**Kick-off: indoor goods carrier**

Shops and small factories pay staff to push trolleys. We want a self-driving flat-top floor robot that takes over those trips and finds its way without tracks or floor labels. Plan for 150 a year.

**Work**
- Payload 80 kg, its centre within 80 mm of the deck's middle and up to 150 mm above it.
- 1 m/s on the level; ramps up to 5 degrees.
- A 12-hour shift on one charge, driving loaded half the time. Recharge within 4 hours.

**Fit**
- At most 600 x 600 mm in plan, with the load deck no higher than 470 mm.
- It must turn round in an 800 mm aisle.
- Own mass 45 kg, so that two people can lift it.
- Floors have 5 mm door sills, and hollows and humps of 10 mm.

**Safety**
- Fully loaded, it stops from top speed within 0.5 m on a clean level floor, and holds on the ramp without power.
- People beside or behind it can stop it, whatever the software does.
- One person can push a stopped, loaded robot on the level with less than 50 N.
- A drink spilled on the deck must not reach the electronics.

**Interfaces**
- Shelf modules bolt down with four M8 screws on a 300 mm square.
- Our dock charges at 29.2 V and 12 A through three spring contacts, 9 mm apart in height, the middle one 48 mm above the floor. The robot backs onto it.

**Service**
- Battery changed in ten minutes without removing the body covers.
- A drive wheel changed without opening the load deck.

**Money and means**
Aim for 4,000 dollars factory cost per robot, and 15,000 dollars of tooling in all. We are a small robot builder with two assemblers and no welder.

**Design reasoning**

**What 80 kg on a ramp asks for**

I allow 50 kg for the robot, so 130 kg rolls. At 2 % rolling resistance that is 130 x 9.81 x 0.02 = 25 N on the level. A 5 degree ramp adds 130 x 9.81 x sin 5° = 111 N, so climbing takes 137 N. Starting uphill at 0.3 m/s² adds 39 N, 176 N in all. The hard cases are grip on that start, and a brake stop with the load forward.

**Turning in an 800 mm aisle**

Two driven wheels turn the robot by their speed difference. With the axle near the rear, say 180 mm behind the middle, the front corners of this body would sweep a circle of about 950 mm. So the axle goes under the middle, with casters at all four corners. The plan is 520 x 530 mm with 110 mm corner radii. The outermost points are the stop buttons at the rear corners, 340 mm from the centre, so it sweeps 680 mm.

**Hub motors beside the battery**

The battery lies low in the middle, and its tray reaches 88 mm to each side. The tyres' inner faces stand at 166 mm. A geared motor with a brake, in line with its wheel, would need more than the 78 mm between. A 165 mm hub motor carries its drive inside the wheel and leaves room for a 40 mm suspension arm.

Each motor is rated 8 N m, 15 N m peak. The uphill start needs 176 / 2 x 0.0825 = 7.3 N m, inside the rating. At 1 m/s the wheel turns at 116 rpm. A spring-applied brake of 8 N m on each motor gives 2 x 8 / 0.0825 = 194 N together, against the ramp's 111 N.

**Keeping six wheels down without springs**

Six wheels on a rigid frame lose the drive tyres over a hollow. Sprung drive wheels are the usual answer. On dusty floor, with friction 0.4, the uphill start needs 176 / 0.4 = 440 N on the tyres. Springs set for that would carry nine tenths of the empty robot's 490 N and leave its casters almost idle.

Linked rockers share the load instead. On each side a drive rocker, pivoted 116 mm ahead of the axle, carries the motor and the front caster. A second rocker, pivoted 100 mm behind the axle, carries the rear caster and bears in the first one's jaw through a bronze roller. The levers give the tyres 31 % of any load. With the motors' own weight that is about 445 N at full payload, so climbing needs friction of 137 / 445 = 0.31.

A swing of 5 degrees each way gives about 15 mm of hollow or hump, and rubber buffers end it. All six wheels stay down while the load's line meets the floor between 116 mm ahead of the axle and 133 mm behind it.

Rockers and forks are milled from aluminium 6061-T6. The rockers turn on 12 mm ground pins in bronze bushes. Each drive rocker is symmetrical, so one part serves both sides. The bought casters are rated 60 kg each; a front one sees up to about 500 N in a brake stop, with the load toward its corner.

**A frame without welds**

Four plates are stacked on hexagon posts: a 4 mm steel base, a 5 mm and a 4 mm aluminium deck, and an 8 mm aluminium load plate. Plates are laser-cut and tapped, and posts are bar turned to length, so nothing needs a welder or costly tooling. The main posts stand in line from load plate to pivot fork, and the lowest pillar stands on the fork's own foot, not on the thin base. Two dowels place each fork, one in a hole and one in a slot, so any fork fits any plate.

The load plate carries four stainless inserts with blind M8 threads on the 300 mm square. Their heads end flush with the 3 mm cap, so a bolted module presses on metal.

**Seeing past the load**

A lidar on top would be blocked by the goods. It hangs head down in a slot between the lower and upper body. The waist's front corners lie 52 mm behind it and 235 mm to each side, which leaves 180 + 2 x 12.5 = 205 degrees free. A depth camera looks forward above it, and ultrasonic pairs watch the floor zone in front. The robot backs only onto its dock, guided by an infrared receiver, and off a sill for a run-up. It does both at 0.1 m/s, watched by two rear ultrasonic pairs.

**Twelve hours on one pack**

I estimate 55 W standing and 91 W driving loaded, so 73 W on average. Twelve hours take 876 Wh. The dock's 29.2 V suits eight iron phosphate cells, and a 25.6 V, 40 Ah pack holds 1,024 Wh. Nine tenths of that lasts 12.6 hours.

The pack slides in from the rear on two acetal rails, onto a floating plug. Two rubber buffers behind the hatch press it home, so four screws free it.

**Stopping, and pushing afterwards**

A stop button stands at each rear corner, within reach from the side and from behind. Both feed a two-channel safety relay that cuts the main contactor, the driver's enable loop and the brakes' supply, without software. A rotary switch in the rear recess releases the brakes from the battery while a hand holds it, and keeps the drives off meanwhile.

**Covers for a 15,000 dollar tooling budget**

Injection moulds for covers half a metre across would exceed the budget several times over. Thermoformed ABS needs only simple tools, and asks for 1 degree of draft and rounded edges. Five forming tools make six covers, because the lower shell is formed as one tub and parted into a front and a rear half. Each half slides in under the waist and connects its own wiring as it goes home.

The upper shell has a neck that rises inside the cap's rim, so a spill runs off outward. Sponge washers seal the cap round the inserts.

**Cables**

The motors' leads are tied to the rockers, 12 mm from the tyres, and rise beside the front pivot, where they hardly move. Everything between the lower bay and the electronics crosses the waist behind the lidar's view, through four pairs of grommets.

**Building and servicing it**

Rockers, battery tray and middle deck go onto the base first, then waist, upper deck and electronics. The harness is laid while both bays are open. Upper shell, load plate and cap follow. Casters, motors, skirt and skids go on from below, the lower shells from front and rear, then the battery and its hatch.

A motor comes out downward after three plugs and the four M6 screws of its shaft clamp. The electronics are reached from above, with cap and load plate off.

**Check against the brief**

- Payload and its position: not shown. With the load 80 mm off centre and 150 mm up, I estimate 7 N left on the rear casters in a brake stop, which is too thin. It must be worked out anew from weighed parts and the brakes' highest torque; if nothing is left, the front pivots must move forward.
- 1 m/s: met, as 160 W at 8 N m means 191 rpm, against 116. The 5 degree ramp: met in torque, 5.7 of the rated 8 N m climbing and 7.3 of the peak 15 N m starting, at 0.7 m/s. Starting on a dusty ramp needs friction of 0.4, so that grip is to be tested.
- Shift: not shown. I estimate 12.6 hours if it stands for the other half, 11.5 if it drives empty at 69 W, and only about 10 if it never halts or unloads. The draw must be measured; if it is too high, the pack must grow.
- Recharge: about 3.5 hours at 12 A with the robot switched off. Left on, it takes 2 A of that, so 36 / 10 = 3.6 hours plus the taper at the end. Whether 4 hours suffice is to be timed; if not, the computer must sleep on the dock.
- Plan, deck height and aisle: met, about 520 x 530, 421 and 680 mm against 600 x 600, 470 and 800.
- Mass: missed. I estimate 49.4 kg; the 8.5 kg battery is a large part of it. May two people lift it with the battery out, at 49.4 - 8.5 = 40.9 kg? The safety scanner will add to that, so it must be weighed.
- Hollows and humps: met one at a time, about 12 mm. The rockers follow 15 mm, but the front skids touch first.
- 5 mm sills: missed from standstill, to be tested with a run-up. From standstill the front casters need about 276 N, more with the load forward, and tyre grip at friction 0.6 is 267 N, so it relies on some run-up. Halted at a sill, it backs off 0.3 m, unless the rear ultrasonic pairs see someone, and reaches 0.4 m/s at 0.3 m/s². It then carries 130 x 0.4² / 2 = 10.4 J, and lifting all of it by 5 mm takes 130 x 9.81 x 0.005 = 6.4 J, without the loss in the knock. If that fails, the front casters need larger wheels, and room to swing them.
- Stopping: (194 + 25) / 130 = 1.7 m/s², so 0.3 m plus the brakes' closing time, for which the 0.5 m leave 0.2 s. The tyres then carry 365 N and need friction of 0.53. To be tested.
- Holding on the ramp: met, 194 against 111 N, with friction of at most 111 / 365 = 0.3, as the tyres carry more than in a brake stop.
- Stop buttons beside and behind: met. There is none in front.
- Pushing: 25 N by estimate, against 50, so the force is met on the level. On a ramp, a robot left released would roll away, so the release switch springs back to braked when let go, which ties up one hand, 27 cm above the floor. Whether one person can push it like that is to be tried.
- Spill: to be tested.
- Finding its way without tracks or labels: the sensors and computer are in, the navigation is to be tested.
- M8 square and dock contacts: met, 300 mm, and strips at 39, 48 and 57 mm. Which pole is which on your dock?
- Battery in ten minutes: four screws, to be timed. Drive wheel from below: met.
- Factory cost and tooling: not costed, which must be done from quotes, with the scanner. Formed covers, the shared tub, laser-cut plates and bought hub motors serve them.

Two weak spots remain. About 36 kg on the very front edge of an empty robot pitches it onto its rocker stops, and a full load there may tip it. Two acetal skids under the skirt's front edge catch it, 13 mm above the floor. Front casters in a 10 mm hollow lower them by 10.5 mm, and the foot of a 5 degree ramp rises 7 mm under them, so they clear each by itself. A sill on the rim of such a hollow would touch them. So would the level floor if the rear casters stood on a 10 mm hump meanwhile, as that lowers the skids by another 3.6 mm, to 14.1 mm in all. Whether they slide on there is to be tested; if they catch, they must be shortened. With a full load over the very edge and 150 mm up, the standing robot leans about 7 degrees on them. The load then tips with 80 x 9.81 x 0.08 = 63 N m, and the robot's own weight holds with 49.4 x 9.81 x 0.21 = 102 N m. A brake stop would add 80 x 1.7 x 0.57 = 78 N m and throw it over, so the robot doesn't set off once it has pitched forward by more than 3 degrees while standing. A full load 180 mm ahead of the middle doesn't pitch it yet, and a brake stop then brings about 96 of the 102 N m. That is thin, so a tip test, also while braking, must prove the skids. The front casters can't move further out, as they already swing within 3 mm of the skirt. There is also no contact bumper, so avoiding people rests on the sensors. None of them is safety-rated, so protecting people in its way is missed. The lidar must become a safety-rated scanner on the safety relay, with a field longer than the stopping distance; it costs more, and perhaps a taller slot, and both have to be worked out.

The model that follows doesn't have that scanner yet. Please hold its release until the scanner is built in, until it, the run-up at sills, the skids, the spring-back switch and all else left open above are tested, until balance and costs are worked out, and until the questions on lifting and the dock's poles are answered.

design.py (build123d, millimetres) builds the pieces and their assembly, and ends with product, the parts list, where each made piece names the folder of its shop programs. Its other words: bodies: what moves as one, the first standing still; joins: how the copies of a body hold; joints: a tree, each at 0 in the pose drawn; holds_by: the pair that keeps a setting, or hand, or load; stops: copies that meet at the end of a range; loops: pins that close a linkage; rolls: how it runs on the floor; cables: drawn only; order: each copy with the way it comes from, and how far; show: about six seconds of the product at work; along: threaded on before the wire is fixed; carries: the load of its use; yearly: how many are made in a year; spec: the ratings, loads, sizes and flows of such a product; drives: what moves each axis; tools: tool points with their payload. Part 1 of 4:

FILE: design.py
"""GMR: a goods carrier with two braked hub motors and four casters on load-sharing rockers. It drives toward -y."""
import math
from functools import cache

from build123d import *


# ---------------------------------------------------------------- covers
WIDTH, LENGTH, CORNER = 520, 530, 110
CORNER_X, CORNER_Y = WIDTH / 2 - CORNER, LENGTH / 2 - CORNER
WALL, EDGE, INNER_EDGE, THROAT = 3, 3, 1.2, 3
DRAFT = 1  # the upright walls lean so far, to leave the forming tools
LEAN = math.tan(math.radians(DRAFT))
SKIRT_Z, SKIRT_TOP, SKIRT_INSET = 25, 70, 7
SKID_D, SKID_Z, SKID_FLOOR, SKID_SINK, SKID_EDGE = 20, 13, 4, 9, 2  # front casters in a 10 mm hollow lower the skids by 10.5
LOWER_Z, LOWER_TOP = 62, 187
UPPER_Z, UPPER_TOP = 221, 376
CAP_Z, HEIGHT, CAP_INSET = 377.5, 421, 8
NECK_TOP, NECK_INSET, NECK_EDGE = UPPER_TOP + 12, 13, WALL + INNER_EDGE  # the upper shell rises inside the cap's rim, so that a spill runs off outward
WAIST_WIDTH, WAIST_FRONT, WAIST_NOSE = 470, -138, 10
WAIST_BACK, WAIST_TAIL = 240, 85
LINER_TOP, LINER_INSET = 231, 4.2  # a rim stiffens the slot's ceiling and centres the upper shell
LEDGE_INSET, SKIRT_RING_INSET, SKIRT_EAR, COVER_HOLE = 32, 21, 22, 5
WAIST_OPENING, POST_HOLE = (356, 232, 20), 28
SEAM_GAP, SHELL_LAP, SHELL_NOSE, BOSS_D = 1, 9, 8, 12  # the lower shell's halves slide in under the liner, and meet at the sides
SHELL_PLAY = 1  # between their top flange and the liner
LINER_Z = LOWER_TOP + SHELL_PLAY
SEAM_WIDTH, SEAM_LENGTH, SEAM_Y, SEAM_HOLES, SEAM_FOOT = 52, 88, 14, (18, 74), 26  # down the wall, and in from it
SHELL_SOCKET, SOCKET_X, SOCKET_Z = (24, 16, 16), -136, 163  # each half plugs itself in as it slides home
SHELL_PLUG, SHELL_PLUG_NOSE, SHELL_PLUG_HOLES = (18, 20, 24), (14, 11, 8), 27
WALL_LEAD, FRONT_CLIPS, REAR_CLIPS, REAR_CLIP_Y = 2.4, (-35, 60), (-50, 50), 254  # a half's own leads lie this far off it, in clips

BAR_LEVELS, BAR_SLOT, BAR_HEIGHT = (123, 143, 163), 11, 10.8
BAR_RADIUS, BAR_DEPTH, BAR_END_GAP = 109, 6, 0.3
SLOT_CUTTER, SLOT_PATH, SLOT_START = 50, 122, 9  # a disc runs round the corner from this angle on
GLOW_LENGTH, GLOW_Y = 180, -234  # under the base plate, behind the skirt's edge
STRIP_WIDTH, STRIP_THICK, STRIP_START = 8, 2, 5

CAMERA_Z, WINDOW, WINDOW_THICK = 344, (116, 33), 3
LENSES = [(-43, 22.5), (0, 24), (43, 20)]
LENS_GLASS, PROJECTOR = 12, (-25, 8)
CAMERA_DEPTH, CAMERA_HOLES, SONAR_DEPTH = 28, 45, 14
SONAR_Z, SONAR_X = 81, 133
BIG_SONAR, SMALL_SONAR = (15, 16.5), (10.5, 12)  # hole, pitch; a web stays between the two holes
LIDAR_Y, LIDAR_Z, LIDAR_HEAD = -190, 193, 40
LIDAR_BODY, LIDAR_HOLE, LIDAR_HOLES = (50, 50, 35), 47, 40

HATCH_WIDTH, HATCH_TOP, HATCH_Y, HATCH_GAP, HATCH_CORNER = 224, 169, 259, 1, 6  # battery hatch
HATCH_SCREWS = [(x, z) for x in (-101, 101) for z in (84, 150)]
POD_Z, POD_SIZE, POD_T, POD_PANEL_Y, POD_OPENING = 295, (156, 124, 29), 3, 228, (146, 110, 10)  # switches in a rear recess
MAIN_AT, RESET_AT, RELEASE_AT, SOCKET_AT, RECEIVER_AT = (36, 320), (-36, 320), (36, 268), (-36, 268), (0, 268)  # all inboard of the pod's screws
STOP_Z, STOP_RADIUS, STOP_HOLE = 320, 94, 44  # a stop button stands 16 proud of each rear corner
STOP_BRACKET, STOP_FEET = (64, 40, 28), 44  # width, foot, height over the button
VENT_X, VENT_Z, VENT_SLOT, VENT_PITCH, VENT_COUNT = 118, 290, (52, 4), 9, 6
DOCK_Z, DOCK_PITCH, DOCK_OPENING = 48, 9, (112, 26, 4)

# ---------------------------------------------------------------- frame
BASE_Z, BASE_T, BASE_INSET = SKIRT_Z + WALL, 4, 14
BASE_TOP, BASE_CHAMFER = BASE_Z + BASE_T, 0.4
DECK_TOP, DECK_T, DECK_INSET = LOWER_TOP - WALL, 5, 22
DECK_Z = DECK_TOP - DECK_T
UPPER_DECK_Z, UPPER_DECK_T, UPPER_DECK_INSET = 227, 4, 15
BAY_Z = UPPER_DECK_Z + UPPER_DECK_T
LOAD_TOP, LOAD_T, LOAD_INSET = HEIGHT - WALL, 8, 16
LOAD_Z = LOAD_TOP - LOAD_T
END_PILLAR_LENGTH, END_PILLAR_AF, POST_AF = DECK_Z - BASE_TOP, 17, 22
STUD_LENGTH, M8_DEPTH, M6_DEPTH = 30, 18, 14
LOAD_SQUARE, INSERT_THREAD, INSERT_PITCH = 300, 14, 1.5  # load face: four M8 on a square
INSERT_AF, INSERT_SHANK, INSERT_PLAIN, INSERT_HOLE, INSERT_NUT, INSERT_DEPTH = 22, 23, 5, 27, (21, 12.8), 16
SEAL, SEAL_POCKET, CAP_SCREW_PITCH = (36, 18, 3), (38, 2), 52  # a sponge washer lies under each insert's head and the cap, squeezed by a third
RISER_HOLE, GROMMET_BORE = 36, 30
BASE_WINDOW, DECK_WINDOW, DECK_WINDOW_Y = (96, 128, 12), (170, 220, 16), 80  # under and over the battery, to save weight
CLEAR = {3: 3.4, 4: 4.5, 5: 5.5, 6: 6.6, 8: 9}
SUNK = {size: (CLEAR[size] / 2, 2.24 * size / 2) for size in CLEAR}  # radii for ISO 10642 heads
PITCH = {3: 0.5, 4: 0.7, 5: 0.8, 6: 1, 8: 1.25}
TAP_DRILL = {3: 2.5, 4: 3.3, 5: 4.2, 6: 5, 8: 6.8}
CLINCH = (5.4, 7.9, 2)  # shank, body and height of an M4 self-clinching nut
SHEET, HEAVY_SHEET = 2, 3

# ---------------------------------------------------------------- running gear
WHEEL_D, TYRE_WIDTH, TRACK = 165, 55, 388
AXLE_Z, HUB_D = WHEEL_D / 2, 118
SHAFT_D, SHAFT_FLATS, JOURNAL = 16, 14, 17
BRAKE_D, BRAKE_LENGTH, BRAKE_SOCKETS = 90, 20, 5  # on the motor's inner side; three leads plug into it from the front
CASTER_X, CASTER_D, CASTER_WIDTH = 150, 63, 26
CASTER_Y, REAR_CASTER_X, REAR_CASTER_Y = 188, 170, 175
TRAIL, CASTER_HEIGHT, CASTER_PLATE, CASTER_HOLES, CASTER_OPENING = 20, 86, (60, 76, 3), (46, 60), 116
SUPPORT, SUPPORT_HOLES = (98, 76, 10), (22, 30)

# On each side the drive rocker carries the motor and the front caster, and the caster rocker bears on it with a roller, ahead of the axle.
# The levers give the tyres 31 % of any load, over 15 mm of hollow or hump, and keep all six wheels down while the load's line meets the floor between y = -116 and 133.
ROCKER_X, ROCKER_T, FRONT_PIVOT_Y, REAR_PIVOT_Y, PIVOT_Z, SWING = 124, 40, -116, 100, 54, 5
ARM, KNEE, PAD_T, PAD_END, ROCKER_FILLET, ROCKER_EDGE = 28, 18, 21, 24, 7, 3
PAD_Z = CASTER_HEIGHT + SUPPORT[2]
SEAT_Z, SEAT_LENGTH, SHAFT_SLOT = AXLE_Z - 6.5, 54, 16.04  # the shaft's lower flat stands 0.5 proud of the seat
LINK_Y, LINK_Z, LINK_PIN, LINK_ROLL, ROLLER = -38, 126, 10, 12, (16, 16)
JAW, JAW_END, TAIL_Z, TONGUE_T, TONGUE_FROM, TONGUE_RELIEF = 16.1, -18, 102, 15, -64, 64
NOSE, NOSE_KNEE, NOSE_SLOT, NOSE_SLOT_END, NOSE_SLOT_LENGTH = 24, 52, 17, 4, 72
PIVOT_PIN, BUSH_SEAT, BUSH, BUSH_PLAY = 12, 16, (12, 22, 2), 0.05  # length, flange, its thickness
FORK_WIDTH, FORK_SPAN, FORK_FLOOR, FORK_FOOT, FORK_END, FORK_DEPTH = 28, 70, 5, 12, 96, 9.5
FORK_GAP = ROCKER_T + 2 * BUSH[2] + 0.4
FORK_AXIS, FORK_CHEEK = PIVOT_Z - BASE_TOP, (FORK_SPAN + FORK_GAP) / 4
FORK_TOP, FORK_DOWEL, FORK_DOWELS = FORK_AXIS + ARM / 2, (5, 8), (0, 55)
DOWEL_SLOT = (FORK_DOWEL[0] + 2, FORK_DOWEL[0] + 0.04)  # a fork's inner dowel places it in the base plate, and its outer one aims it in a slot
PRESS_FIT = 0.02  # the seats of the m6 link pins and dowels are reamed so much under size
LINK_SEAT, DOWEL_SEAT = LINK_PIN - PRESS_FIT, FORK_DOWEL[0] - PRESS_FIT
PILLAR_X, PILLAR_LENGTH = 205, END_PILLAR_LENGTH - FORK_FOOT
BUFFER_D, BUFFER_THREAD, END_STOP, END_STOP_Y, BUMP_STOP, BUMP_STOP_Y = 25, 8, 15, -46, 25, -62
CLAMP, CLAMP_CORNER, CLAMP_SCREWS = (ROCKER_T, 50, 12), 5, (22, 32)
WHEEL_OPENING, SHAFT_OPENING = (66, 170, 16), (70, 56, 6)  # a motor and its clamp come out downward through these
BRAKE_X, BRAKE_OPENING = ROCKER_X + (ROCKER_T + BRAKE_LENGTH) / 2 + 1, (28, 108, 4)
ROCKER_CLIP_Y, ROCKER_CLIP_DEPTH = -62, 8  # the motor's leads are tied to the rocker's flank

# ---------------------------------------------------------------- supply and electronics
RETAINER_Z, RETAINER_BUFFERS, RETAINER_BUFFER, RETAINER_SQUEEZE = 72, [(-62, 98), (62, 98)], 40, 1
FRAME_Y = HATCH_Y - HEAVY_SHEET
BATTERY, BATTERY_BACK = (170, 365, 85), FRAME_Y - RETAINER_BUFFER + RETAINER_SQUEEZE
BATTERY_FRONT = BATTERY_BACK - BATTERY[1]
TRAY_Z, TRAY_PLAY, TRAY_LIP, TRAY_TAB, TRAY_FLOOR, TRAY_END = 66, 1, 20, (140, 80), 150, 230
TRAY_MOUTH, FLARE, FLARE_LENGTH = 180, 20, 24  # walls and lips open by 8, more than the hatch frame lets the battery stray
RAIL_X, RAIL, RAIL_END, RAIL_RAMP, RAIL_SINK, RAIL_HOLES = 60, (20, 390, 4), 252, 30, 0.4, (-115, 45, 205)
BATTERY_Z, SPACER_D = TRAY_Z + SHEET + RAIL[2], 14
PLUG_X, PLUG_Z, PLUG_NOSE, PLUG_HOLES, PLUG_FLOAT, PLUG_REACH, PLUG_TAIL = 30, 122, (32, 16), 56, 1.5, 16, 24
DRIVER_AT, DRIVER, DRIVER_HOLES = (186, 0), (96, 130, 31), (70, 142)
FUSE_AT, FUSE, FUSE_HOLES = (87, -194), (56, 24, 26), 68  # under the middle deck, by the battery's plug
MINUS_AT, MINUS_HOLES = (82, -150), 34
RESISTOR_AT, RESISTOR, RESISTOR_HOLES = (165, 130), (46, 66, 26), 78  # by the outlet fan, 100 from the nearest board; the deck is its heat sink
CONVERTER_AT, CONVERTER, CONVERTER_HOLES = (-165, 135), (44, 56, 22), 68
RELEASE = (36, 36, 40)
RELAY_AT, RELAY, RELAY_HOLES = (-115, 160), (23, 90, 75), 102
BLOCK, BLOCK_Y, BLOCK_SCREW_X, BLOCK_SCREW_Y = (116, 19, 31), 243, 25, 240
CONTACT_T, CONTACT_WIDTH, CONTACT_GROOVE, CONTACT_BEND, CONTACT_SCREW_Y = 1.5, 7, 1, 2, 240
CONTACT_INSERT, CONTACT_HOLE = (4, 6), 9  # brass inserts carry the contact pressure
GLOW_AT, GLOW_HOLE = (-35, -221), 10
CLIP_HIGH, CLIP_WINDOW, CLIP_BAND, CLIP_PITCH = 8, (17, 6.4), 1, 5.2  # three leads lie side by side in a clip, this high over its seat
DOCK_LANE, DOCK_RISE, CABLE_Z, DECK_CABLE_Z, SONAR_LEVEL, RISER_SPREAD = -78, (-96, 54), BASE_TOP + CLIP_HIGH, DECK_Z - CLIP_HIGH, 110, 10
CLIPS = [(DOCK_LANE, 112), (DOCK_LANE, 165)]
# Clips under the middle deck, and tie posts in the bay: x, y, and the heading of their leads.
DECK_CLIPS = {"plus": (160, -150, 90), "minus": (95, -145, 35), "signals": (-90, -140, 150), "front shell": (SOCKET_X, -175, 90), "rear shell": (125, 155, 80)}
TIE_POSTS = {"front left": (-85, -80, 0), "front right": (76, -80, 0), "left": (-100, -36, 55), "board": (-165, 78, 10), "rear left": (-62, 126, 25), "relay": (-55, 165, 0),
             "rear": (20, 128, 0), "right rear": (72, 80, 90), "right front": (100, -52, 100), "middle": (40, 12, 0)}
TIE_Z, TIE_BORE, TIE_SPREAD, TIE_AF, TIE_RUN, BEND = 302, 22, 6.5, 8, 14, 3.5  # seven leads to a tie; a bend's radius, in cable diameters
STANDOFF, BOARD_T, BOARD_HOLE = 8, 1.6, 3.2
POWER_AT, POWER_BOARD, POWER_HOLES = (-186, 0), (130, 90), (120, 80)  # it lies with its length along y
POWER_PLUGS = {"battery": (57, -20), "charge": (57, 3), "socket": (57, 24), "dock": (20, 37), "safety": (34, -36), "release": (35, 38),
               "computer": (-59, 26), "controller": (-59, 0), "router": (-59, -26)}
CONTROL_AT, CONTROL_BOARD, CONTROL_HOLES = (-15, 68), (110, 90), (100, 80)
CONTROL_PLUGS = {"supply": (-49, -27), "sonar": (-49, -12), "left lights": (-49, 0), "driver": (-49, 12), "imu": (-49, 26), "safety": (-25, 39), "inhibit": (-6, 39), "receiver": (13, 39),
                 "fan": (30, 39), "right lights": (49, -6), "glow": (49, -22), "computer": (0, -39), "battery": (14, -39), "rear sonar": (29, -39)}
COMPUTER_Y, COMPUTER, COMPUTER_HOLES = -45, (110, 90, 46), (122, 60)
ROUTER_AT, ROUTER, ROUTER_HOLES = (-145, -180), (76, 70, 26), 88
UWB_AT, UWB_HOLES = (150, -180), 52
IMU_AT, IMU, IMU_HOLES = (-102, 0), (32, 36, 16), 42  # on the upper deck, over the drive axle
CONTACTOR_AT, CONTACTOR, CONTACTOR_HOLES, CONTACTOR_STUDS = (95, 150), (56, 40, 40), 68, 28
FAN, FAN_DEPTH, FAN_HOLES, FAN_Y = 60, 15, 50, 238  # a standard 60 mm fan; it draws from the left vents and blows out through the right ones
FOOT, FOOT_HOLE = 24, 15  # the brackets' feet, and their holes, from the back of the web
SHELL_BRACKET_X, SHELL_BRACKET_Y, SHELL_BRACKET_WIDTH, SHELL_BRACKET_HOLES = 220, 147, 36, 22
CAMERA_BRACKET_WIDTH, CAMERA_LEG, LIDAR_FEET_X, FAN_FEET, POD_FEET = 176, 36, 40, 40, 66
FRAME_FLANGE, FRAME_OPENING, FRAME_Z, FRAME_SCREWS = (176, 38, 16), (180, 162), 73, [(-75, 228), (0, 228), (75, 228)]


def four(x, y):
    """The four corners of a rectangle about the middle."""
    return [(-x, -y), (x, -y), (-x, y), (x, y)]


def at_pivots(x):
    """Four places to both sides, in line with the rockers' pivots."""
    return [(s * x, y) for y in (FRONT_PIVOT_Y, REAR_PIVOT_Y) for s in (-1, 1)]


def grid(at, pitches):
    return [(at[0] + x, at[1] + y) for x, y in four(pitches[0] / 2, pitches[1] / 2)]


def pair(at, dx=0, dy=0):
    return [(at[0] - dx / 2, at[1] - dy / 2), (at[0] + dx / 2, at[1] + dy / 2)]


def reverse(points):
    return points[::-1]


def face_y(z, rim):
    """How far a shell's front or back stands from the middle at that height."""
    return LENGTH / 2 - (z - rim) * LEAN


def side_x(z):
    """How far the inside of the lower shell's side stands from the middle at that height."""
    return WIDTH / 2 - WALL - (z - LOWER_Z) * LEAN


def slant(start, length, angle):
    return start[0] + length * math.cos(math.radians(angle)), start[1] + length * math.sin(math.radians(angle))


def seen(place, points):
    """Where points of a placed piece lie in plan."""
    return [tuple(round(v, 3) for v in (place * Pos(*p)).position)[:2] for p in points]


POSTS, LEAD_X = at_pivots(PILLAR_X), ROCKER_X + ROCKER_T / 2 + CLIP_HIGH
RISERS = pair((0, -102), dx=2 * LEAD_X) + pair((0, 80), dx=230)
END_PILLARS = pair((0, -218), dx=156) + pair((0, 228), dx=212)
CASTERS = pair((0, -CASTER_Y), dx=2 * CASTER_X) + pair((0, REAR_CASTER_Y), dx=2 * REAR_CASTER_X)
SUPPORT_TAPS = [p for x in (CASTER_X, REAR_CASTER_X) for p in grid((x - ROCKER_X, 0), CASTER_HOLES)] + grid((0, 0), SUPPORT_HOLES)
FORK_SCREWS = at_pivots(ROCKER_X - FORK_CHEEK) + at_pivots(ROCKER_X + FORK_CHEEK)
INNER_DOWELS, OUTER_DOWELS = (at_pivots(ROCKER_X + x) for x in FORK_DOWELS)
END_STOPS, BUMP_STOPS = (reverse(pair((0, y), dx=2 * ROCKER_X)) for y in (END_STOP_Y, BUMP_STOP_Y))
LOAD_POINTS = four(LOAD_SQUARE / 2, LOAD_SQUARE / 2)
CAP_SCREWS = [p for at in LOAD_POINTS for p in pair(at, dx=CAP_SCREW_PITCH)]
SPACERS = [(x, y) for y in RAIL_HOLES for x in (-RAIL_X, RAIL_X)]
SKIDS = pair((0, -236), dx=210)
SKIRT_SCREWS = four(231, 125) + SKIDS + pair((0, 236), dx=264)
WAIST_SCREWS = [(-205, -60), (205, -60), (-205, 50), (205, 50), (-90, 200), (90, 200)]
SEAM_FEET = four(round(side_x(DECK_Z)) - SEAM_FOOT, SEAM_Y)
LEDGE_SCREWS = four(SHELL_BRACKET_X + FOOT_HOLE, SHELL_BRACKET_Y)
STOP_BRACKETS = [Location((s * CORNER_X, CORNER_Y, BAY_Z), -45 * s) * Pos(0, STOP_RADIUS) for s in (-1, 1)]
STOP_SCREWS = [p for bracket in STOP_BRACKETS for p in seen(bracket, pair((0, -FOOT_HOLE), dx=STOP_FEET))]
BLOCK_SCREWS = pair((0, BLOCK_SCREW_Y), dx=2 * BLOCK_SCREW_X)
POWER_SCREWS, CONTROL_SCREWS = grid(POWER_AT, reverse(POWER_HOLES)), grid(CONTROL_AT, CONTROL_HOLES)
IMU_SCREWS = pair(IMU_AT, dx=IMU_HOLES)
SHELL_PLUG_Y = LENGTH / 2 - DECK_INSET - SHELL_PLUG[1] / 2
HANGER_SCREWS = pair(FUSE_AT, dx=FUSE_HOLES) + [p for way in (1, -1) for p in pair((way * SOCKET_X, -way * SHELL_PLUG_Y), dx=SHELL_PLUG_HOLES)]
CAMERA_FACE = -face_y(CAMERA_Z, UPPER_Z) + WINDOW_THICK
CAMERA_BACK = CAMERA_FACE + CAMERA_DEPTH
CAMERA_FEET = pair((0, CAMERA_BACK + FOOT_HOLE), dx=CAMERA_BRACKET_WIDTH - CAMERA_LEG)
POD_SCREWS = pair((0, POD_PANEL_Y - FOOT_HOLE), dx=2 * POD_FEET)
BRACKET_SCREWS = [p for at in four(SHELL_BRACKET_X + HEAVY_SHEET - FOOT_HOLE, SHELL_BRACKET_Y) for p in pair(at, dy=SHELL_BRACKET_HOLES)]
BAY_SCREWS = (grid((0, LIDAR_Y), (2 * LIDAR_FEET_X, 30)) + pair((VENT_X, FAN_Y - FOOT_HOLE), dx=FAN_FEET) + grid((0, COMPUTER_Y), COMPUTER_HOLES)
              + pair(ROUTER_AT, dx=ROUTER_HOLES) + pair(UWB_AT, dy=UWB_HOLES) + pair(CONTACTOR_AT, dx=CONTACTOR_HOLES) + grid(DRIVER_AT, DRIVER_HOLES)
              + pair(CONVERTER_AT, dy=CONVERTER_HOLES) + pair(MINUS_AT, dy=MINUS_HOLES) + pair(RESISTOR_AT, dy=RESISTOR_HOLES) + pair(RELAY_AT, dy=RELAY_HOLES))
FAN_SCREWS = grid((VENT_X, VENT_Z), (FAN_HOLES, FAN_HOLES))
BASE_TAPS = {4: SPACERS + SKIRT_SCREWS + BLOCK_SCREWS + CLIPS}
DECK_TAPS = {4: WAIST_SCREWS + FRAME_SCREWS + SEAM_FEET + HANGER_SCREWS + [clip[:2] for clip in DECK_CLIPS.values()]}
UPPER_DECK_TAPS = {4: BRACKET_SCREWS + CAMERA_FEET + POD_SCREWS + STOP_SCREWS + BAY_SCREWS + [post[:2] for post in TIE_POSTS.values()], 3: CONTROL_SCREWS + POWER_SCREWS + IMU_SCREWS}
SONARS = [(0, BIG_SONAR), (-SONAR_X, SMALL_SONAR), (SONAR_X, SMALL_SONAR)]
REAR_SONARS = SONARS[1:]
SEAM_LEVELS = [DECK_Z - drop for drop in SEAM_HOLES]
VENTS = [(x, VENT_Z + (k - (VENT_COUNT - 1) / 2) * VENT_PITCH) for x in (-VENT_X, VENT_X) for k in range(VENT_COUNT)]
DOCK_LEVELS = [DOCK_Z - DOCK_PITCH, DOCK_Z, DOCK_Z + DOCK_PITCH]
BOTTOM = (Align.CENTER, Align.CENTER, Align.MIN)
TOP = (Align.CENTER, Align.CENTER, Align.MAX)


# ================================================================ shared sketches and bodies
def plan(inset):
    """The robot's outline from above, drawn in by inset."""
    with BuildSketch() as outline:
        RectangleRounded(WIDTH - 2 * inset, LENGTH - 2 * inset, CORNER - inset)
    return outline.sketch


def waist_plan(inset, nose=None):
    with BuildSketch() as outline:
        with Locations((0, (WAIST_FRONT + WAIST_BACK) / 2)):
            Rectangle(WAIST_WIDTH - 2 * inset, WAIST_BACK - WAIST_FRONT - 2 * inset)
        fillet(outline.vertices().group_by(Axis.Y)[-1], WAIST_TAIL - inset)
        fillet(outline.vertices().group_by(Axis.Y)[0], nose or WAIST_NOSE - inset)
    return outline.sketch


def tub(outline, rim, bottom, edge):
    """A drafted body from its outline at the rim to its rounded bottom, which may lie above or below."""
    way = 1 if bottom > rim else -1
    with BuildPart() as body:
        start = outline.moved(Location((0, 0, rim)))
        extrude(start if way > 0 else -start.face(), amount=abs(bottom - rim), taper=DRAFT)
        fillet(body.edges().group_by(Axis.Z)[-1 if way > 0 else 0], edge)
    return body.part


def liner_body(inset, past=0):
    """The waist and the slot's ceiling as one body: its outside, or the room within."""
    ceiling, edge = UPPER_Z - LINER_Z + inset, INNER_EDGE if inset else EDGE
    with BuildPart() as body:
        add(tub(plan(LINER_INSET + inset - past * LEAN), LINER_TOP - LINER_Z + past, ceiling, edge))
        add(tub(waist_plan(inset), ceiling, inset, edge))
        throat = [e for e in body.edges() if abs(e.center().Z - ceiling) < 0.01 and abs(e.center().X) < WAIST_WIDTH / 2 + 1 and WAIST_FRONT - 1 < e.center().Y < WAIST_BACK + 1]
        fillet(throat, THROAT + inset)
    return body.part


def upper_body(inset, past=0):
    """The upper shell and its neck as one body: its outside, or the room within."""
    ledge, edge = UPPER_TOP - UPPER_Z - inset, INNER_EDGE if inset else EDGE
    with BuildPart() as body:
        add(tub(plan(inset - past * LEAN), -past, ledge, edge))
        add(tub(plan(NECK_INSET + inset), ledge, NECK_TOP - UPPER_Z - inset, NECK_EDGE - inset))
        (step,) = [face for face in body.faces().filter_by(Plane.XY) if face.inner_wires()]
        fillet(step.inner_wires()[0].edges(), THROAT + inset)
    return body.part


def bent(points, thickness, radius=None):
    """The section of a bent sheet, from the corners of its middle line."""
    points, inner = [Vector(p) for p in points], radius or thickness
    lefts = [Vector(a.Y - b.Y, b.X - a.X).normalized() * thickness / 2 for a, b in zip(points, points[1:])]
    mitres = [lefts[0], *((a + b) / (1 + a.dot(b) / a.dot(a)) for a, b in zip(lefts, lefts[1:])), lefts[-1]]
    with BuildSketch() as section:
        Polygon(*[p - m for p, m in zip(points, mitres)], *reverse([p + m for p, m in zip(points, mitres)]), align=None)
        for corner, mitre, before, after in zip(points[1:], mitres[1:], lefts, lefts[1:]):
            inward = mitre if before.cross(after).Z > 0 else -mitre
            fillet(section.vertices().sort_by_distance(corner - inward)[0], inner + thickness)
            fillet(section.vertices().sort_by_distance(corner + inward)[0], inner)
    return section.sketch


def slot_sweep(grow=0):
    """What the disc clears for a light bar, about the centre of the corner."""
    with BuildSketch() as swept:
        SlotArc(Edge.make_circle(SLOT_PATH, start_angle=SLOT_START, end_angle=90 - SLOT_START), SLOT_CUTTER + 2 * grow)
    return swept.sketch


def skirt_opening():
    with BuildSketch() as opening:
        add(plan(SKIRT_RING_INSET))
        for x, y in SKIRT_SCREWS:
            sideways = abs(x) > abs(y)
            with Locations((x + math.copysign(SKIRT_EAR / 2, x) * sideways, y + math.copysign(SKIRT_EAR / 2, y) * (not sideways))):
                SlotCenterToCenter(SKIRT_EAR, SKIRT_EAR, rotation=0 if sideways else 90, mode=Mode.SUBTRACT)
        fillet([v for v in opening.vertices() if min(math.dist((v.X, v.Y), p) for p in SKIRT_SCREWS) < SKIRT_EAR and is_corner(opening.sketch, v)], 4)
    return opening.sketch


def waist_opening():
    """In the liner's floor, round the four risers."""
    with BuildSketch() as opening:
        with Locations((0, (RISERS[0][1] + RISERS[-1][1]) / 2)):
            RectangleRounded(*WAIST_OPENING)
    return opening.sketch


def is_corner(sketch, vertex):
    ways = [e.tangent_at(end) for e in sketch.edges() for end in (0, 1) if (e.position_at(end) - Vector(vertex)).length < 1e-4]
    return abs(ways[0].dot(ways[1])) < 0.99


def drilled_depth(size, depth):
    return depth + 4 * PITCH[size]


def blind_thread(size, depth):
    """A tapped blind hole with its chamfer and the drill's point, from z = 0 downward."""
    core, deep = TAP_DRILL[size] / 2, drilled_depth(size, depth)
    point = core / math.tan(math.radians(59))
    with BuildPart() as hole:
        with BuildSketch(Plane.XZ):
            Polygon((0, 0), (size / 2 + 0.3, 0), (size / 2, -0.3), (size / 2, -depth), (core, -depth), (core, -deep), (0, -deep - point), align=None)
        revolve(axis=Axis.Z)
    return hole.part


def turned(*profile):
    """A body of revolution about z, from (radius, z) corners."""
    with BuildPart() as body:
        with BuildSketch(Plane.XZ):
            Polygon(*profile, align=None)
        revolve(axis=Axis.Z)
    return body.part


def drilled(d, depth):
    """A blind hole with the drill's point, from z = 0 downward."""
    return turned((0, 0), (d / 2, 0), (d / 2, -depth), (0, -depth - d / 2 / math.tan(math.radians(59))))


def hexagon(across):
    with BuildSketch() as section:
        RegularPolygon(across / 2, 6, major_radius=False)
    return section.sketch


def holes(sizes):
    """Round holes as a sketch, from {diameter: places}."""
    with BuildSketch() as pattern:
        for d, places in sizes.items():
            with Locations(*places):
                Circle(d / 2)
    return pattern.sketch


FRONT_CORNERS = [Location((-CORNER_X, -CORNER_Y), 180), Location((CORNER_X, -CORNER_Y), 270)]


# ================================================================ covers
def make_skirt():
    high = SKIRT_TOP - SKIRT_Z
    with BuildPart() as skirt:
        add(tub(plan(SKIRT_INSET), high, 0, EDGE))
        add(tub(plan(SKIRT_INSET + WALL), high, WALL, INNER_EDGE), mode=Mode.SUBTRACT)
        extrude(skirt_opening(), amount=WALL, dir=(0, 0, 1), mode=Mode.SUBTRACT)
        extrude(holes({COVER_HOLE: SKIRT_SCREWS}), amount=WALL, mode=Mode.SUBTRACT)
        with BuildSketch(Plane.XZ.offset(-LENGTH / 2)):
            with Locations((0, DOCK_Z - SKIRT_Z)):
                RectangleRounded(*DOCK_OPENING)
        extrude(amount=15, mode=Mode.SUBTRACT)
    return skirt.part


def make_skid():
    """It catches the robot when a load on the front edge pitches it. Its origin lies on the skirt's underside, and its screw holds the skirt too."""
    bore, rim, sink, high = CLEAR[4] / 2, SKID_D / 2, SKID_SINK / 2, SKIRT_Z - SKID_Z
    return turned((bore, 0), (rim, 0), (rim, high - SKID_EDGE), (rim - SKID_EDGE, high), (sink, high), (sink, SKID_FLOOR), (bore, SKID_FLOOR))


def lower_half(way, sonars):
    """The front (-1) or rear (1) half of the lower shell, with its holes for the sonars and the seam's screws."""
    high = LOWER_TOP - LOWER_Z
    with BuildPart() as shell:
        add(tub(plan(0), 0, high, EDGE))
        add(tub(plan(WALL), 0, high - WALL, INNER_EDGE), mode=Mode.SUBTRACT)
        extrude(waist_plan(SHELL_LAP, SHELL_NOSE), amount=high, dir=(0, 0, 1), mode=Mode.SUBTRACT)
        split(bisect_by=Plane((0, way * SEAM_GAP / 2, 0), z_dir=(0, way, 0)))
        with BuildSketch(Plane.XZ.offset(-way * LENGTH / 2)):
            for x, (hole, pitch) in sonars:
                with Locations(*pair((x, SONAR_Z - LOWER_Z), dx=pitch)):
                    Circle(hole / 2)
        extrude(amount=10 * way, mode=Mode.SUBTRACT)
        with Locations(*[Pos(0, 0, -LOWER_Z) * on_side(s, way * SEAM_Y, z, WALL) for s in (-1, 1) for z in SEAM_LEVELS]):
            CounterSinkHole(*SUNK[4], depth=2 * WALL, counter_sink_angle=90)
    return shell.part


def on_side(s, y, z, out=0):
    """A place on the inside of the lower shell's left (-1) or right (1) wall, with +z outward."""
    return Location((s * side_x(z), y, z), (0, s * (90 - DRAFT), 0)) * Pos(0, 0, out)


def make_lower_shell():
    with BuildPart() as shell:
        add(lower_half(-1, SONARS))
        for z in BAR_LEVELS:
            with BuildSketch(Plane.XY.offset(z - LOWER_Z)):
                with Locations(*FRONT_CORNERS):
                    add(slot_sweep())
            extrude(amount=BAR_SLOT / 2, both=True, mode=Mode.SUBTRACT)
    return shell.part


def make_rear_shell():
    with BuildPart() as shell:
        add(lower_half(1, REAR_SONARS))
        with BuildSketch(Plane.XZ.offset(-LENGTH / 2)):
            RectangleRounded(HATCH_WIDTH + 2 * HATCH_GAP, 2 * (HATCH_TOP + HATCH_GAP - LOWER_Z), HATCH_CORNER + HATCH_GAP)
        extrude(amount=10, mode=Mode.SUBTRACT)
    return shell.part


def make_liner_boss():
    """It holds the liner above the deck, so that the lower shell's flange slides in with play. The liner's rounded edge leads it in."""
    return ring(BOSS_D, COVER_HOLE, LINER_Z - DECK_TOP)


def make_waist_liner():
    with BuildPart() as liner:
        add(liner_body(0))
        add(liner_body(WALL), mode=Mode.SUBTRACT)
        with BuildSketch():
            add(waist_opening())
            add(holes({POST_HOLE: POSTS, COVER_HOLE: WAIST_SCREWS}))
        extrude(amount=WALL, mode=Mode.SUBTRACT)
        with BuildSketch(Plane.XY.offset(UPPER_Z - LINER_Z)):
            with Locations((0, LIDAR_Y)):
                Circle(LIDAR_HOLE / 2)
        extrude(amount=WALL, mode=Mode.SUBTRACT)
    return liner.part


def make_upper_shell():
    with BuildPart() as shell:
        add(upper_body(0))
        add(upper_body(WALL), mode=Mode.SUBTRACT)
        with BuildSketch(Plane.XY.offset(NECK_TOP - UPPER_Z)):
            add(plan(LEDGE_INSET))
            add(holes({COVER_HOLE: LEDGE_SCREWS}))
        extrude(amount=-WALL, mode=Mode.SUBTRACT)
        with BuildSketch(Plane.XZ.offset(LENGTH / 2)):
            with Locations((0, CAMERA_Z - UPPER_Z)):
                SlotOverall(*WINDOW)
        extrude(amount=-10, mode=Mode.SUBTRACT)
        with BuildSketch(Plane.XZ.offset(-LENGTH / 2)):
            with Locations((0, POD_Z - UPPER_Z)):
                RectangleRounded(*POD_OPENING)
            with Locations(*[(x, z - UPPER_Z) for x, z in VENTS]):
                SlotOverall(*VENT_SLOT)
        extrude(amount=10, mode=Mode.SUBTRACT)
        with Locations(*[Pos(0, 0, -UPPER_Z) * button for button in STOP_BUTTONS]):
            Cylinder(STOP_HOLE / 2, CORNER - STOP_RADIUS, align=BOTTOM, mode=Mode.SUBTRACT)
    return shell.part


def make_cap():
    high = HEIGHT - CAP_Z
    with BuildPart() as cap:
        add(tub(plan(CAP_INSET), 0, high, EDGE))
        add(tub(plan(CAP_INSET + WALL), 0, high - WALL, INNER_EDGE), mode=Mode.SUBTRACT)
        with Locations(*[(x, y, high) for x, y in LOAD_POINTS]):
            Hole(INSERT_HOLE / 2)
        with Locations(*[(x, y, high) for x, y in CAP_SCREWS]):
            CounterSinkHole(*SUNK[4], counter_sink_angle=90)
    return cap.part


def bar_outline():
    with BuildSketch() as outline:
        Circle(BAR_RADIUS)
        Circle(BAR_RADIUS - BAR_DEPTH, mode=Mode.SUBTRACT)
        add(slot_sweep(-BAR_END_GAP), mode=Mode.INTERSECT)
    return outline.sketch


def make_light_bar():
    with BuildPart() as bar:
        extrude(bar_outline(), amount=BAR_HEIGHT / 2, both=True)
    return bar.part


def make_camera_window():
    with BuildPart() as window:
        with BuildSketch():
            SlotOverall(WINDOW[0] - 0.6, WINDOW[1] - 0.6)
            for x, d in [*LENSES, PROJECTOR]:
                with Locations((x, 0)):
                    Circle(d / 2 + 0.25, mode=Mode.SUBTRACT)
        extrude(amount=WINDOW_THICK)
    return window.part


def hatch_holes(d):
    return holes({size: [(x, z - LOWER_Z) for x, z in places] for size, places in ((d, HATCH_SCREWS), (CLEAR[6], RETAINER_BUFFERS))})


def make_battery_hatch():
    with BuildPart() as hatch:
        with BuildSketch():
            with Locations((0, (HATCH_TOP - LOWER_Z) / 2)):
                RectangleRounded(HATCH_WIDTH, HATCH_TOP - LOWER_Z, HATCH_CORNER)
            add(hatch_holes(COVER_HOLE), mode=Mode.SUBTRACT)
        extrude(amount=WALL)
    return hatch.part


def make_control_pod():
    """A folded recess for the switches. Its origin lies on the upper deck, under the middle of the panel's face."""
    t, (wide, high, deep) = POD_T, POD_SIZE
    with BuildPart() as pod:
        with BuildSketch(Plane.YZ):
            add(bent([(-FOOT - t, t / 2), (-t / 2, t / 2), (-t / 2, high - t / 2), (deep, high - t / 2)], t))
        extrude(amount=wide / 2 - 2 * t, both=True)
        with BuildSketch(Plane.XY.offset(2 * t)):
            add(bent([((t - wide) / 2, deep), ((t - wide) / 2, -t / 2), ((wide - t) / 2, -t / 2), ((wide - t) / 2, deep)], t))
        extrude(amount=high - 4 * t)
        extrude(holes({CLEAR[4]: [(x, y - POD_PANEL_Y) for x, y in POD_SCREWS]}), amount=t, mode=Mode.SUBTRACT)
        with BuildSketch(Plane.XZ):  # holes for 22 and 16 mm panel devices
            add(holes({22.5: [(x, z - BAY_Z) for x, z in (MAIN_AT, RELEASE_AT)], 16.5: [(x, z - BAY_Z) for x, z in (RESET_AT, SOCKET_AT, RECEIVER_AT)]}))
        extrude(amount=t, mode=Mode.SUBTRACT)
    return pod.part


def make_stop_bracket():
    """It takes the blow on a stop button, and is its yellow ground. Its origin lies on the upper deck, under the face."""
    t, (wide, foot, over), axis = POD_T, STOP_BRACKET, STOP_Z - BAY_Z
    with BuildPart() as bracket:
        with BuildSketch(Plane.YZ):
            add(bent([(-foot, t / 2), (-t / 2, t / 2), (-t / 2, axis + over)], t))
        extrude(amount=wide / 2, both=True)
        fillet(bracket.edges().filter_by(Axis.Y).group_by(Axis.Z)[-1] + bracket.edges().filter_by(Axis.Z).group_by(Axis.Y)[0], 8)
        with BuildSketch(Plane.XZ):  # hole for a 22 mm panel device
            add(holes({22.5: [(0, axis)]}))
        extrude(amount=t, mode=Mode.SUBTRACT)
        extrude(holes({CLEAR[4]: pair((0, -FOOT_HOLE), dx=STOP_FEET)}), amount=t, mode=Mode.SUBTRACT)
    return bracket.part


# ================================================================ frame
def make_base_plate():
    with BuildPart() as plate:
        with BuildSketch():
            add(plan(BASE_INSET))
            for x, opening in ((TRACK / 2, WHEEL_OPENING), (BRAKE_X, BRAKE_OPENING), (ROCKER_X + 10, SHAFT_OPENING)):
                with Locations(*pair((0, 0), dx=2 * x)):
                    RectangleRounded(*opening, mode=Mode.SUBTRACT)
            with Locations(*[(0, (a + b) / 2) for a, b in zip(RAIL_HOLES, RAIL_HOLES[1:])]):
                RectangleRounded(*BASE_WINDOW, mode=Mode.SUBTRACT)
            add(holes({CASTER_OPENING: CASTERS}), mode=Mode.SUBTRACT)
            with Locations(*OUTER_DOWELS):
                SlotOverall(*DOWEL_SLOT, mode=Mode.SUBTRACT)
        extrude(amount=BASE_T)
        chamfer(plate.edges().filter_by(Plane.XY), BASE_CHAMFER)  # hands reach through the openings to the motors and casters
        with BuildSketch():
            add(holes({CLEAR[8]: POSTS, CLEAR[6]: END_PILLARS + FORK_SCREWS + END_STOPS, FORK_DOWEL[0]: INNER_DOWELS, GLOW_HOLE: [GLOW_AT]}))
            add(holes(BASE_TAPS))
        extrude(amount=BASE_T, mode=Mode.SUBTRACT)
    return plate.part


def make_middle_deck():
    with BuildPart() as deck:
        with BuildSketch():
            add(plan(DECK_INSET))
            with Locations((0, DECK_WINDOW_Y)):
                RectangleRounded(*DECK_WINDOW, mode=Mode.SUBTRACT)
            add(holes({CLEAR[8]: POSTS, CLEAR[6]: BUMP_STOPS, RISER_HOLE: RISERS}), mode=Mode.SUBTRACT)
            add(holes(DECK_TAPS), mode=Mode.SUBTRACT)
        extrude(amount=DECK_T)
        with Locations(*[(x, y, DECK_T) for x, y in END_PILLARS]):
            CounterSinkHole(*SUNK[6], counter_sink_angle=90)
    return deck.part


def make_upper_deck():
    with BuildPart() as deck:
        with BuildSketch():
            add(plan(UPPER_DECK_INSET))
            add(holes({CLEAR[8]: POSTS, RISER_HOLE: RISERS, LIDAR_HOLE: [(0, LIDAR_Y)]}), mode=Mode.SUBTRACT)
            add(holes(UPPER_DECK_TAPS), mode=Mode.SUBTRACT)
        extrude(amount=UPPER_DECK_T)
    return deck.part


def make_load_plate():
    with BuildPart() as plate:
        with BuildSketch():
            add(plan(LOAD_INSET))
            add(holes({INSERT_THREAD + 0.5: LOAD_POINTS, 4: CAP_SCREWS}), mode=Mode.SUBTRACT)
            with Locations(*[(x, y) for x in (-80, 0, 80) for y in (-185, 0, 185)], (-160, 0), (160, 0)):  # the radios reach the plastic cap through these
                SlotOverall(90, 50, rotation=90, mode=Mode.SUBTRACT)
        extrude(amount=LOAD_T)
        with Locations(*on(LOAD_T, LOAD_POINTS)):
            Hole(SEAL_POCKET[0] / 2, SEAL_POCKET[1])
        with Locations(*[(x, y, LOAD_T) for x, y in POSTS]):
            CounterSinkHole(*SUNK[8], counter_sink_angle=90)
    return plate.part


def post(across, length, size, depth):
    """A hexagon bar with a thread in each end."""
    with BuildPart() as bar:
        extrude(hexagon(across), amount=length)
        with Locations(Rot(180, 0, 0), Pos(0, 0, length)):
            add(blind_thread(size, depth), mode=Mode.SUBTRACT)
    return bar.part


def make_pillar():
    return post(POST_AF, PILLAR_LENGTH, 8, M8_DEPTH)


def make_end_pillar():
    return post(END_PILLAR_AF, END_PILLAR_LENGTH, 6, M6_DEPTH)


def make_waist_post():
    return post(POST_AF, UPPER_DECK_Z - DECK_TOP, 8, M8_DEPTH)


def make_upper_post():
    return post(POST_AF, LOAD_Z - BAY_Z, 8, M8_DEPTH)


def make_load_insert():
    """Its shoulder seats on the load plate and its head ends flush with the cap, so that nothing bolted to it crushes the plastic. Its thread is blind, against spills."""
    thread, shoulder, seat = INSERT_THREAD / 2, SEAL[1] / 2, -SEAL_POCKET[1]
    with BuildPart() as insert:
        extrude(hexagon(INSERT_AF), amount=WALL)
        add(turned((0, -INSERT_SHANK), (thread - 1, -INSERT_SHANK), (thread, 1 - INSERT_SHANK), (thread, seat), (shoulder, seat), (shoulder, 0), (0, 0)))
        with Locations((0, 0, WALL)):
            add(blind_thread(8, INSERT_DEPTH), mode=Mode.SUBTRACT)
    return insert.part


def make_seam_bracket():
    """It hangs from the middle deck behind the seam of the lower shell, and leans as that does. It is built for the right side, where it stands."""
    t, foot = SHEET, SEAM_FEET[1][0]
    knee = (side_x(DECK_Z - t / 2) - t / 2, DECK_Z - t / 2)
    with BuildPart() as bracket:
        with BuildSketch(Plane.XZ):
            add(bent([(foot - 7, knee[1]), knee, slant(knee, SEAM_LENGTH, DRAFT - 90)], t))
        extrude(amount=SEAM_WIDTH / 2, both=True)
        with Locations(*[on_side(1, y, z) for y in (-SEAM_Y, SEAM_Y) for z in SEAM_LEVELS]):
            Hole(CLINCH[0] / 2, 2 * t)
        with Locations(*on(DECK_Z, pair((foot, 0), dy=2 * SEAM_Y))):
            Hole(CLEAR[4] / 2, 2 * t)
    return bracket.part


def make_shell_bracket():
    """Its origin lies on the upper deck, under the web's inner face."""
    high, t = NECK_TOP - WALL - BAY_Z, HEAVY_SHEET
    with BuildPart() as bracket:
        with BuildSketch(Plane.XZ):
            add(bent([(t - FOOT, t / 2), (t / 2, t / 2), (t / 2, high - t / 2), (FOOT - 2, high - t / 2)], t))
        extrude(amount=SHELL_BRACKET_WIDTH / 2, both=True)
        tips = bracket.edges().filter_by(Axis.Z).group_by(Axis.X)
        fillet(tips[0] + tips[-1], 3)
        extrude(holes({CLEAR[4]: pair((t - FOOT_HOLE, 0), dy=SHELL_BRACKET_HOLES), CLINCH[0]: [(FOOT_HOLE, 0)]}), amount=high, mode=Mode.SUBTRACT)
    return bracket.part


def make_hatch_frame():
    """Its origin lies under the middle deck, in the plane that the retainer bears on."""
    t, low, (wide, deep, shallow) = HEAVY_SHEET, FRAME_Z - DECK_Z, FRAME_FLANGE
    with BuildPart() as frame:
        with BuildSketch(Plane.YZ):
            add(bent([(-deep, -t / 2), (-t / 2, -t / 2), (-t / 2, low)], t))
        extrude(amount=HATCH_WIDTH / 2, both=True)
        with BuildSketch():  # clears the end pillars
            with Locations(*pair((0, -deep), dx=HATCH_WIDTH)):
                RectangleRounded(HATCH_WIDTH - wide, 2 * (deep - shallow), 5)
        extrude(amount=-t, mode=Mode.SUBTRACT)
        with BuildSketch(Plane.XZ):
            with Locations((0, low)):
                RectangleRounded(FRAME_OPENING[0], 2 * (FRAME_OPENING[1] - FRAME_Z), 4)
            add(holes({CLINCH[0]: [(x, z - DECK_Z) for x, z in HATCH_SCREWS]}))
        extrude(amount=t, mode=Mode.SUBTRACT)
        fillet(frame.edges().filter_by(Axis.Y).group_by(Axis.Z)[0], 4)
        extrude(holes({CLEAR[4]: [(x, y - FRAME_Y) for x, y in FRAME_SCREWS]}), amount=-t, mode=Mode.SUBTRACT)
    return frame.part


def make_camera_bracket():
    """It straddles the lidar. Its origin lies on the upper deck, under the face that the camera bears on."""
    t, lens = HEAVY_SHEET, CAMERA_Z - BAY_Z
    with BuildPart() as bracket:
        with BuildSketch(Plane.YZ):
            add(bent([(FOOT, t / 2), (t / 2, t / 2), (t / 2, lens + 16)], t))
        extrude(amount=CAMERA_BRACKET_WIDTH / 2, both=True)
        fillet(bracket.edges().filter_by(Axis.Y).group_by(Axis.Z)[-1], 12)
        with BuildSketch(Plane.XZ):
            RectangleRounded(CAMERA_BRACKET_WIDTH - 2 * CAMERA_LEG, 2 * (lens - 30), 12)
            with Locations((0, lens)):
                Circle(9)
            with Locations(*pair((0, lens), dx=2 * CAMERA_HOLES)):  # slots, to set the camera in its window
                SlotOverall(8, CLEAR[4], rotation=90)
        extrude(amount=-FOOT, mode=Mode.SUBTRACT)
        extrude(holes({CLEAR[4]: [(x, FOOT_HOLE) for x, _ in CAMERA_FEET]}), amount=t, mode=Mode.SUBTRACT)
    return bracket.part


def make_lidar_bracket():
    t, high = SHEET, LIDAR_Z + LIDAR_HEAD + LIDAR_BODY[2] - BAY_Z
    leg, end = LIDAR_BODY[0] / 2 + 3 + t / 2, LIDAR_FEET_X + 8
    with BuildPart() as bracket:
        with BuildSketch(Plane.XZ):
            add(bent([(-end, t / 2), (-leg, t / 2), (-leg, high + t / 2), (leg, high + t / 2), (leg, t / 2), (end, t / 2)], t))
        extrude(amount=LIDAR_BODY[1] / 2, both=True)
        tips = bracket.edges().filter_by(Axis.Z).group_by(Axis.X)
        fillet(tips[0] + tips[-1], 3)
        extrude(holes({CLEAR[4]: four(LIDAR_FEET_X, 15), CLEAR[3]: grid((0, 0), (LIDAR_HOLES, LIDAR_HOLES))}), amount=high + t, mode=Mode.SUBTRACT)
    return bracket.part

def make_fan_bracket():
    t, axis = SHEET, VENT_Z - BAY_Z
    with BuildPart() as bracket:
        with BuildSketch(Plane.YZ):
            add(bent([(-FOOT, t / 2), (-t / 2, t / 2), (-t / 2, axis + FAN / 2 + 2)], t))
        extrude(amount=FAN / 2 + 2, both=True)
        fillet(bracket.edges().filter_by(Axis.Y).group_by(Axis.Z)[-1], 5)
        with BuildSketch(Plane.XZ):
            add(holes({FAN - 4: [(0, axis)], CLINCH[0]: grid((0, axis), (FAN_HOLES, FAN_HOLES))}))
        extrude(amount=t, mode=Mode.SUBTRACT)
        extrude(holes({CLEAR[4]: pair((0, -FOOT_HOLE), dx=FAN_FEET)}), amount=t, mode=Mode.SUBTRACT)
    return bracket.part


# ================================================================ rockers, drawn from the side: x is the robot's y, and y its z
FRONT_PIVOT, REAR_PIVOT, LINK = (FRONT_PIVOT_Y, PIVOT_Z), (REAR_PIVOT_Y, PIVOT_Z), (LINK_Y, LINK_Z)


def swung(y, z, angle):
    """The point of the drive rocker that comes to (y, z) when it has swung by that angle."""
    return tuple(Vector(*FRONT_PIVOT) + (Vector(y, z) - Vector(*FRONT_PIVOT)).rotate(Axis.Z, -angle))[:2]


def arm(start, end, width=ARM):
    with BuildSketch() as bar:
        SlotCenterPoint((Vector(*start) + Vector(*end)) / 2, end, width)
    return bar.sketch


def caster_arm(pivot, caster_y):
    """From the pivot up to the pad that the caster support is screwed under."""
    knee, end = pivot[0] + math.copysign(KNEE, caster_y), caster_y + math.copysign(PAD_END, caster_y)
    with BuildSketch() as limb:
        add(arm(pivot, (knee, PAD_Z + PAD_T - ARM / 2)))
        with Locations(((knee + end) / 2, PAD_Z + PAD_T / 2)):
            Rectangle(abs(end - knee), PAD_T)
    return limb.sketch


def blended(sketch):
    """The outline with its inside corners rounded for the cutter, and its outside corners broken."""
    corners = [Vector(v) for v in sketch.vertices() if is_corner(sketch, v)]
    inner = [p for p in corners if sum(sketch.face().is_inside(Vector(*slant(tuple(p), 0.5, a))) for a in range(5, 360, 10)) > 18]
    with BuildSketch() as outline:
        add(sketch)
        for p in corners:
            fillet(outline.vertices().sort_by_distance(p)[0], ROCKER_FILLET if p in inner else ROCKER_EDGE)
    return outline.sketch


def drive_rocker_outline():
    half, pad, low, high = SEAT_LENGTH / 2, BUFFER_D / 2 + 2, BASE_TOP + END_STOP, DECK_Z - BUMP_STOP
    belly = [swung(y, low, -SWING) for y in (FRONT_PIVOT_Y, END_STOP_Y + pad)]
    crown = [swung(y, high, SWING) for y in (JAW_END - 8, BUMP_STOP_Y - pad - 2)]
    with BuildSketch() as body:
        add(caster_arm(FRONT_PIVOT, -CASTER_Y))
        Polygon(*belly, (belly[1][0], SEAT_Z), (half, SEAT_Z), (half, TAIL_Z), (JAW_END, TAIL_Z), (JAW_END, crown[0][1]), crown[1],
                (FRONT_PIVOT_Y + ARM / 4, PIVOT_Z), align=None)
    with BuildSketch() as outline:
        add(blended(body.sketch))
        add(arm((0, AXLE_Z), (0, SEAT_Z - SHAFT_D), SHAFT_SLOT), mode=Mode.SUBTRACT)
        add(arm((LINK_Y - LINK_ROLL, LINK_Z), (JAW_END, LINK_Z), JAW), mode=Mode.SUBTRACT)
    return outline.sketch


def caster_rocker_outline():
    with BuildSketch() as body:
        add(caster_arm(REAR_PIVOT, REAR_CASTER_Y))
        add(arm(REAR_PIVOT, (NOSE_KNEE, LINK_Z + (NOSE - ARM) / 2)))
        add(arm(LINK, (NOSE_KNEE, LINK_Z), NOSE))
    return blended(body.sketch)


def rocker(outline, pivot, caster_y):
    """The outline at full width, with the seat of the pivot's bushes and the holes for the caster support's screws."""
    with BuildPart() as body:
        extrude(outline, amount=ROCKER_T / 2, both=True)
        with Locations(*on(ROCKER_T / 2, [pivot]), *under(-ROCKER_T / 2, [pivot])):
            CounterSinkHole(BUSH_SEAT / 2, BUSH_SEAT / 2 + 0.6, counter_sink_angle=90)
        with Locations(*[Location((y, PAD_Z + PAD_T, x), (-90, 0, 0)) for x, y in grid((0, caster_y), SUPPORT_HOLES)]):
            Hole(CLEAR[6] / 2, PAD_T)
    return body.part


def tongue_relief():
    """What is cut from each side of the drive rocker's jaw, to let it into the caster rocker's nose."""
    with BuildSketch() as relief:
        with Locations((TONGUE_FROM, TAIL_Z)):
            RectangleRounded(TONGUE_RELIEF, TONGUE_RELIEF, ROCKER_FILLET, align=(Align.MIN, Align.MIN))
    return relief.sketch


def make_drive_rocker():
    """The motor's shaft bears up into its seat, and the jaw ahead of the seat takes the roller. Either flank takes the clip for the motor's leads."""
    with BuildPart() as body:
        add(rocker(drive_rocker_outline(), FRONT_PIVOT, -CASTER_Y))
        for side in (-1, 1):
            extrude(tongue_relief().moved(Pos(0, 0, side * TONGUE_T / 2)), amount=ROCKER_T, dir=(0, 0, side), mode=Mode.SUBTRACT)
        with Locations(*[Location((y, SEAT_Z, x), (90, 0, 0)) for x, y in grid((0, 0), CLAMP_SCREWS)]):
            add(blind_thread(6, M6_DEPTH), mode=Mode.SUBTRACT)
        with Locations(*on(ROCKER_T / 2, [(ROCKER_CLIP_Y, AXLE_Z)]), *under(-ROCKER_T / 2, [(ROCKER_CLIP_Y, AXLE_Z)])):
            add(blind_thread(4, ROCKER_CLIP_DEPTH), mode=Mode.SUBTRACT)
    return body.part


def nose_slot():
    """Seen from above."""
    with BuildSketch() as slot:
        with Locations((NOSE_SLOT_END, 0)):
            RectangleRounded(NOSE_SLOT_LENGTH, NOSE_SLOT, 6.5, align=(Align.MAX, Align.CENTER))
    return slot.sketch


def make_caster_rocker():
    with BuildPart() as body:
        add(rocker(caster_rocker_outline(), REAR_PIVOT, REAR_CASTER_Y))
        with Locations(*on(ROCKER_T / 2, [LINK]), *under(-ROCKER_T / 2, [LINK])):
            CounterSinkHole(LINK_SEAT / 2, LINK_PIN / 2 + 0.5, counter_sink_angle=90)
        with BuildSketch(Plane.XZ):
            add(nose_slot())
        extrude(amount=-DECK_Z, mode=Mode.SUBTRACT)
    return body.part


def fork_outline():
    """Seen from the front, from the base plate under the middle of the rocker."""
    span, gap = FORK_SPAN / 2, FORK_GAP / 2
    with BuildSketch() as outline:
        Polygon((-span, 0), (FORK_END, 0), (FORK_END, FORK_FOOT), (span, FORK_FOOT), (span, FORK_TOP), (gap, FORK_TOP), (gap, FORK_FLOOR), (-gap, FORK_FLOOR), (-gap, FORK_TOP),
                (-span, FORK_TOP), align=None)
        fillet([v for v in outline.vertices() if 0 < v.Y < FORK_TOP and v.X < FORK_END], 6.5)
        chamfer(outline.vertices().group_by(Axis.Y)[-1], 1)
    return outline.sketch


def make_pivot_fork():
    """A pillar stands on its foot, so that the load goes to the rocker without bending the base plate."""
    with BuildPart() as fork:
        extrude(fork_outline(), amount=FORK_WIDTH / 2, both=True)
        with Locations(Location((-FORK_SPAN / 2, FORK_AXIS, 0), (0, -90, 0))):
            CounterSinkHole(PIVOT_PIN / 2, PIVOT_PIN / 2 + 0.5, counter_sink_angle=90)
        for x in (-FORK_CHEEK, FORK_CHEEK):
            with Locations(Location((x, 0, 0), (90, 0, 0))):
                add(blind_thread(6, FORK_DEPTH), mode=Mode.SUBTRACT)
            with Locations(Location((x, FORK_TOP, 0), (-90, 0, 0))):
                Hole(2.5, ARM / 2)
        with BuildSketch(Plane.XZ):
            add(holes({DOWEL_SEAT: [(x, 0) for x in FORK_DOWELS], CLEAR[8]: [(PILLAR_X - ROCKER_X, 0)]}))
        extrude(amount=-FORK_FOOT, mode=Mode.SUBTRACT)
    return fork.part


def make_caster_support():
    """Its origin lies under the middle of the rocker's pad. It has one set of holes for a front caster and one for a rear caster."""
    with BuildPart() as support:
        with BuildSketch():
            with Locations(((SUPPORT[0] - ROCKER_T) / 2, 0)):
                RectangleRounded(*SUPPORT[:2], 6)
            add(holes({6: SUPPORT_TAPS}), mode=Mode.SUBTRACT)
        extrude(amount=SUPPORT[2])
    return support.part


def make_shaft_clamp():
    with BuildPart() as clamp:
        with BuildSketch():
            RectangleRounded(*CLAMP[:2], CLAMP_CORNER)
            add(holes({CLEAR[6]: grid((0, 0), CLAMP_SCREWS)}), mode=Mode.SUBTRACT)
        extrude(amount=CLAMP[2])
    return clamp.part


def ring(outside, bore, high):
    with BuildPart() as part:
        with BuildSketch():
            Circle(outside / 2)
            Circle(bore / 2, mode=Mode.SUBTRACT)
        extrude(amount=high)
    return part.part


def make_pivot_bush():
    """Its origin lies under the flange."""
    (long, flange, thick), bore, seat = BUSH, (PIVOT_PIN + BUSH_PLAY) / 2, BUSH_SEAT / 2 + 0.02
    return turned((bore, -long), (seat - 0.4, -long), (seat, 1 - long), (seat, 0), (flange / 2, 0), (flange / 2, thick), (bore + 0.4, thick), (bore, thick - 0.4))


def make_link_roller():
    return ring(ROLLER[0], LINK_PIN + BUSH_PLAY, ROLLER[1])
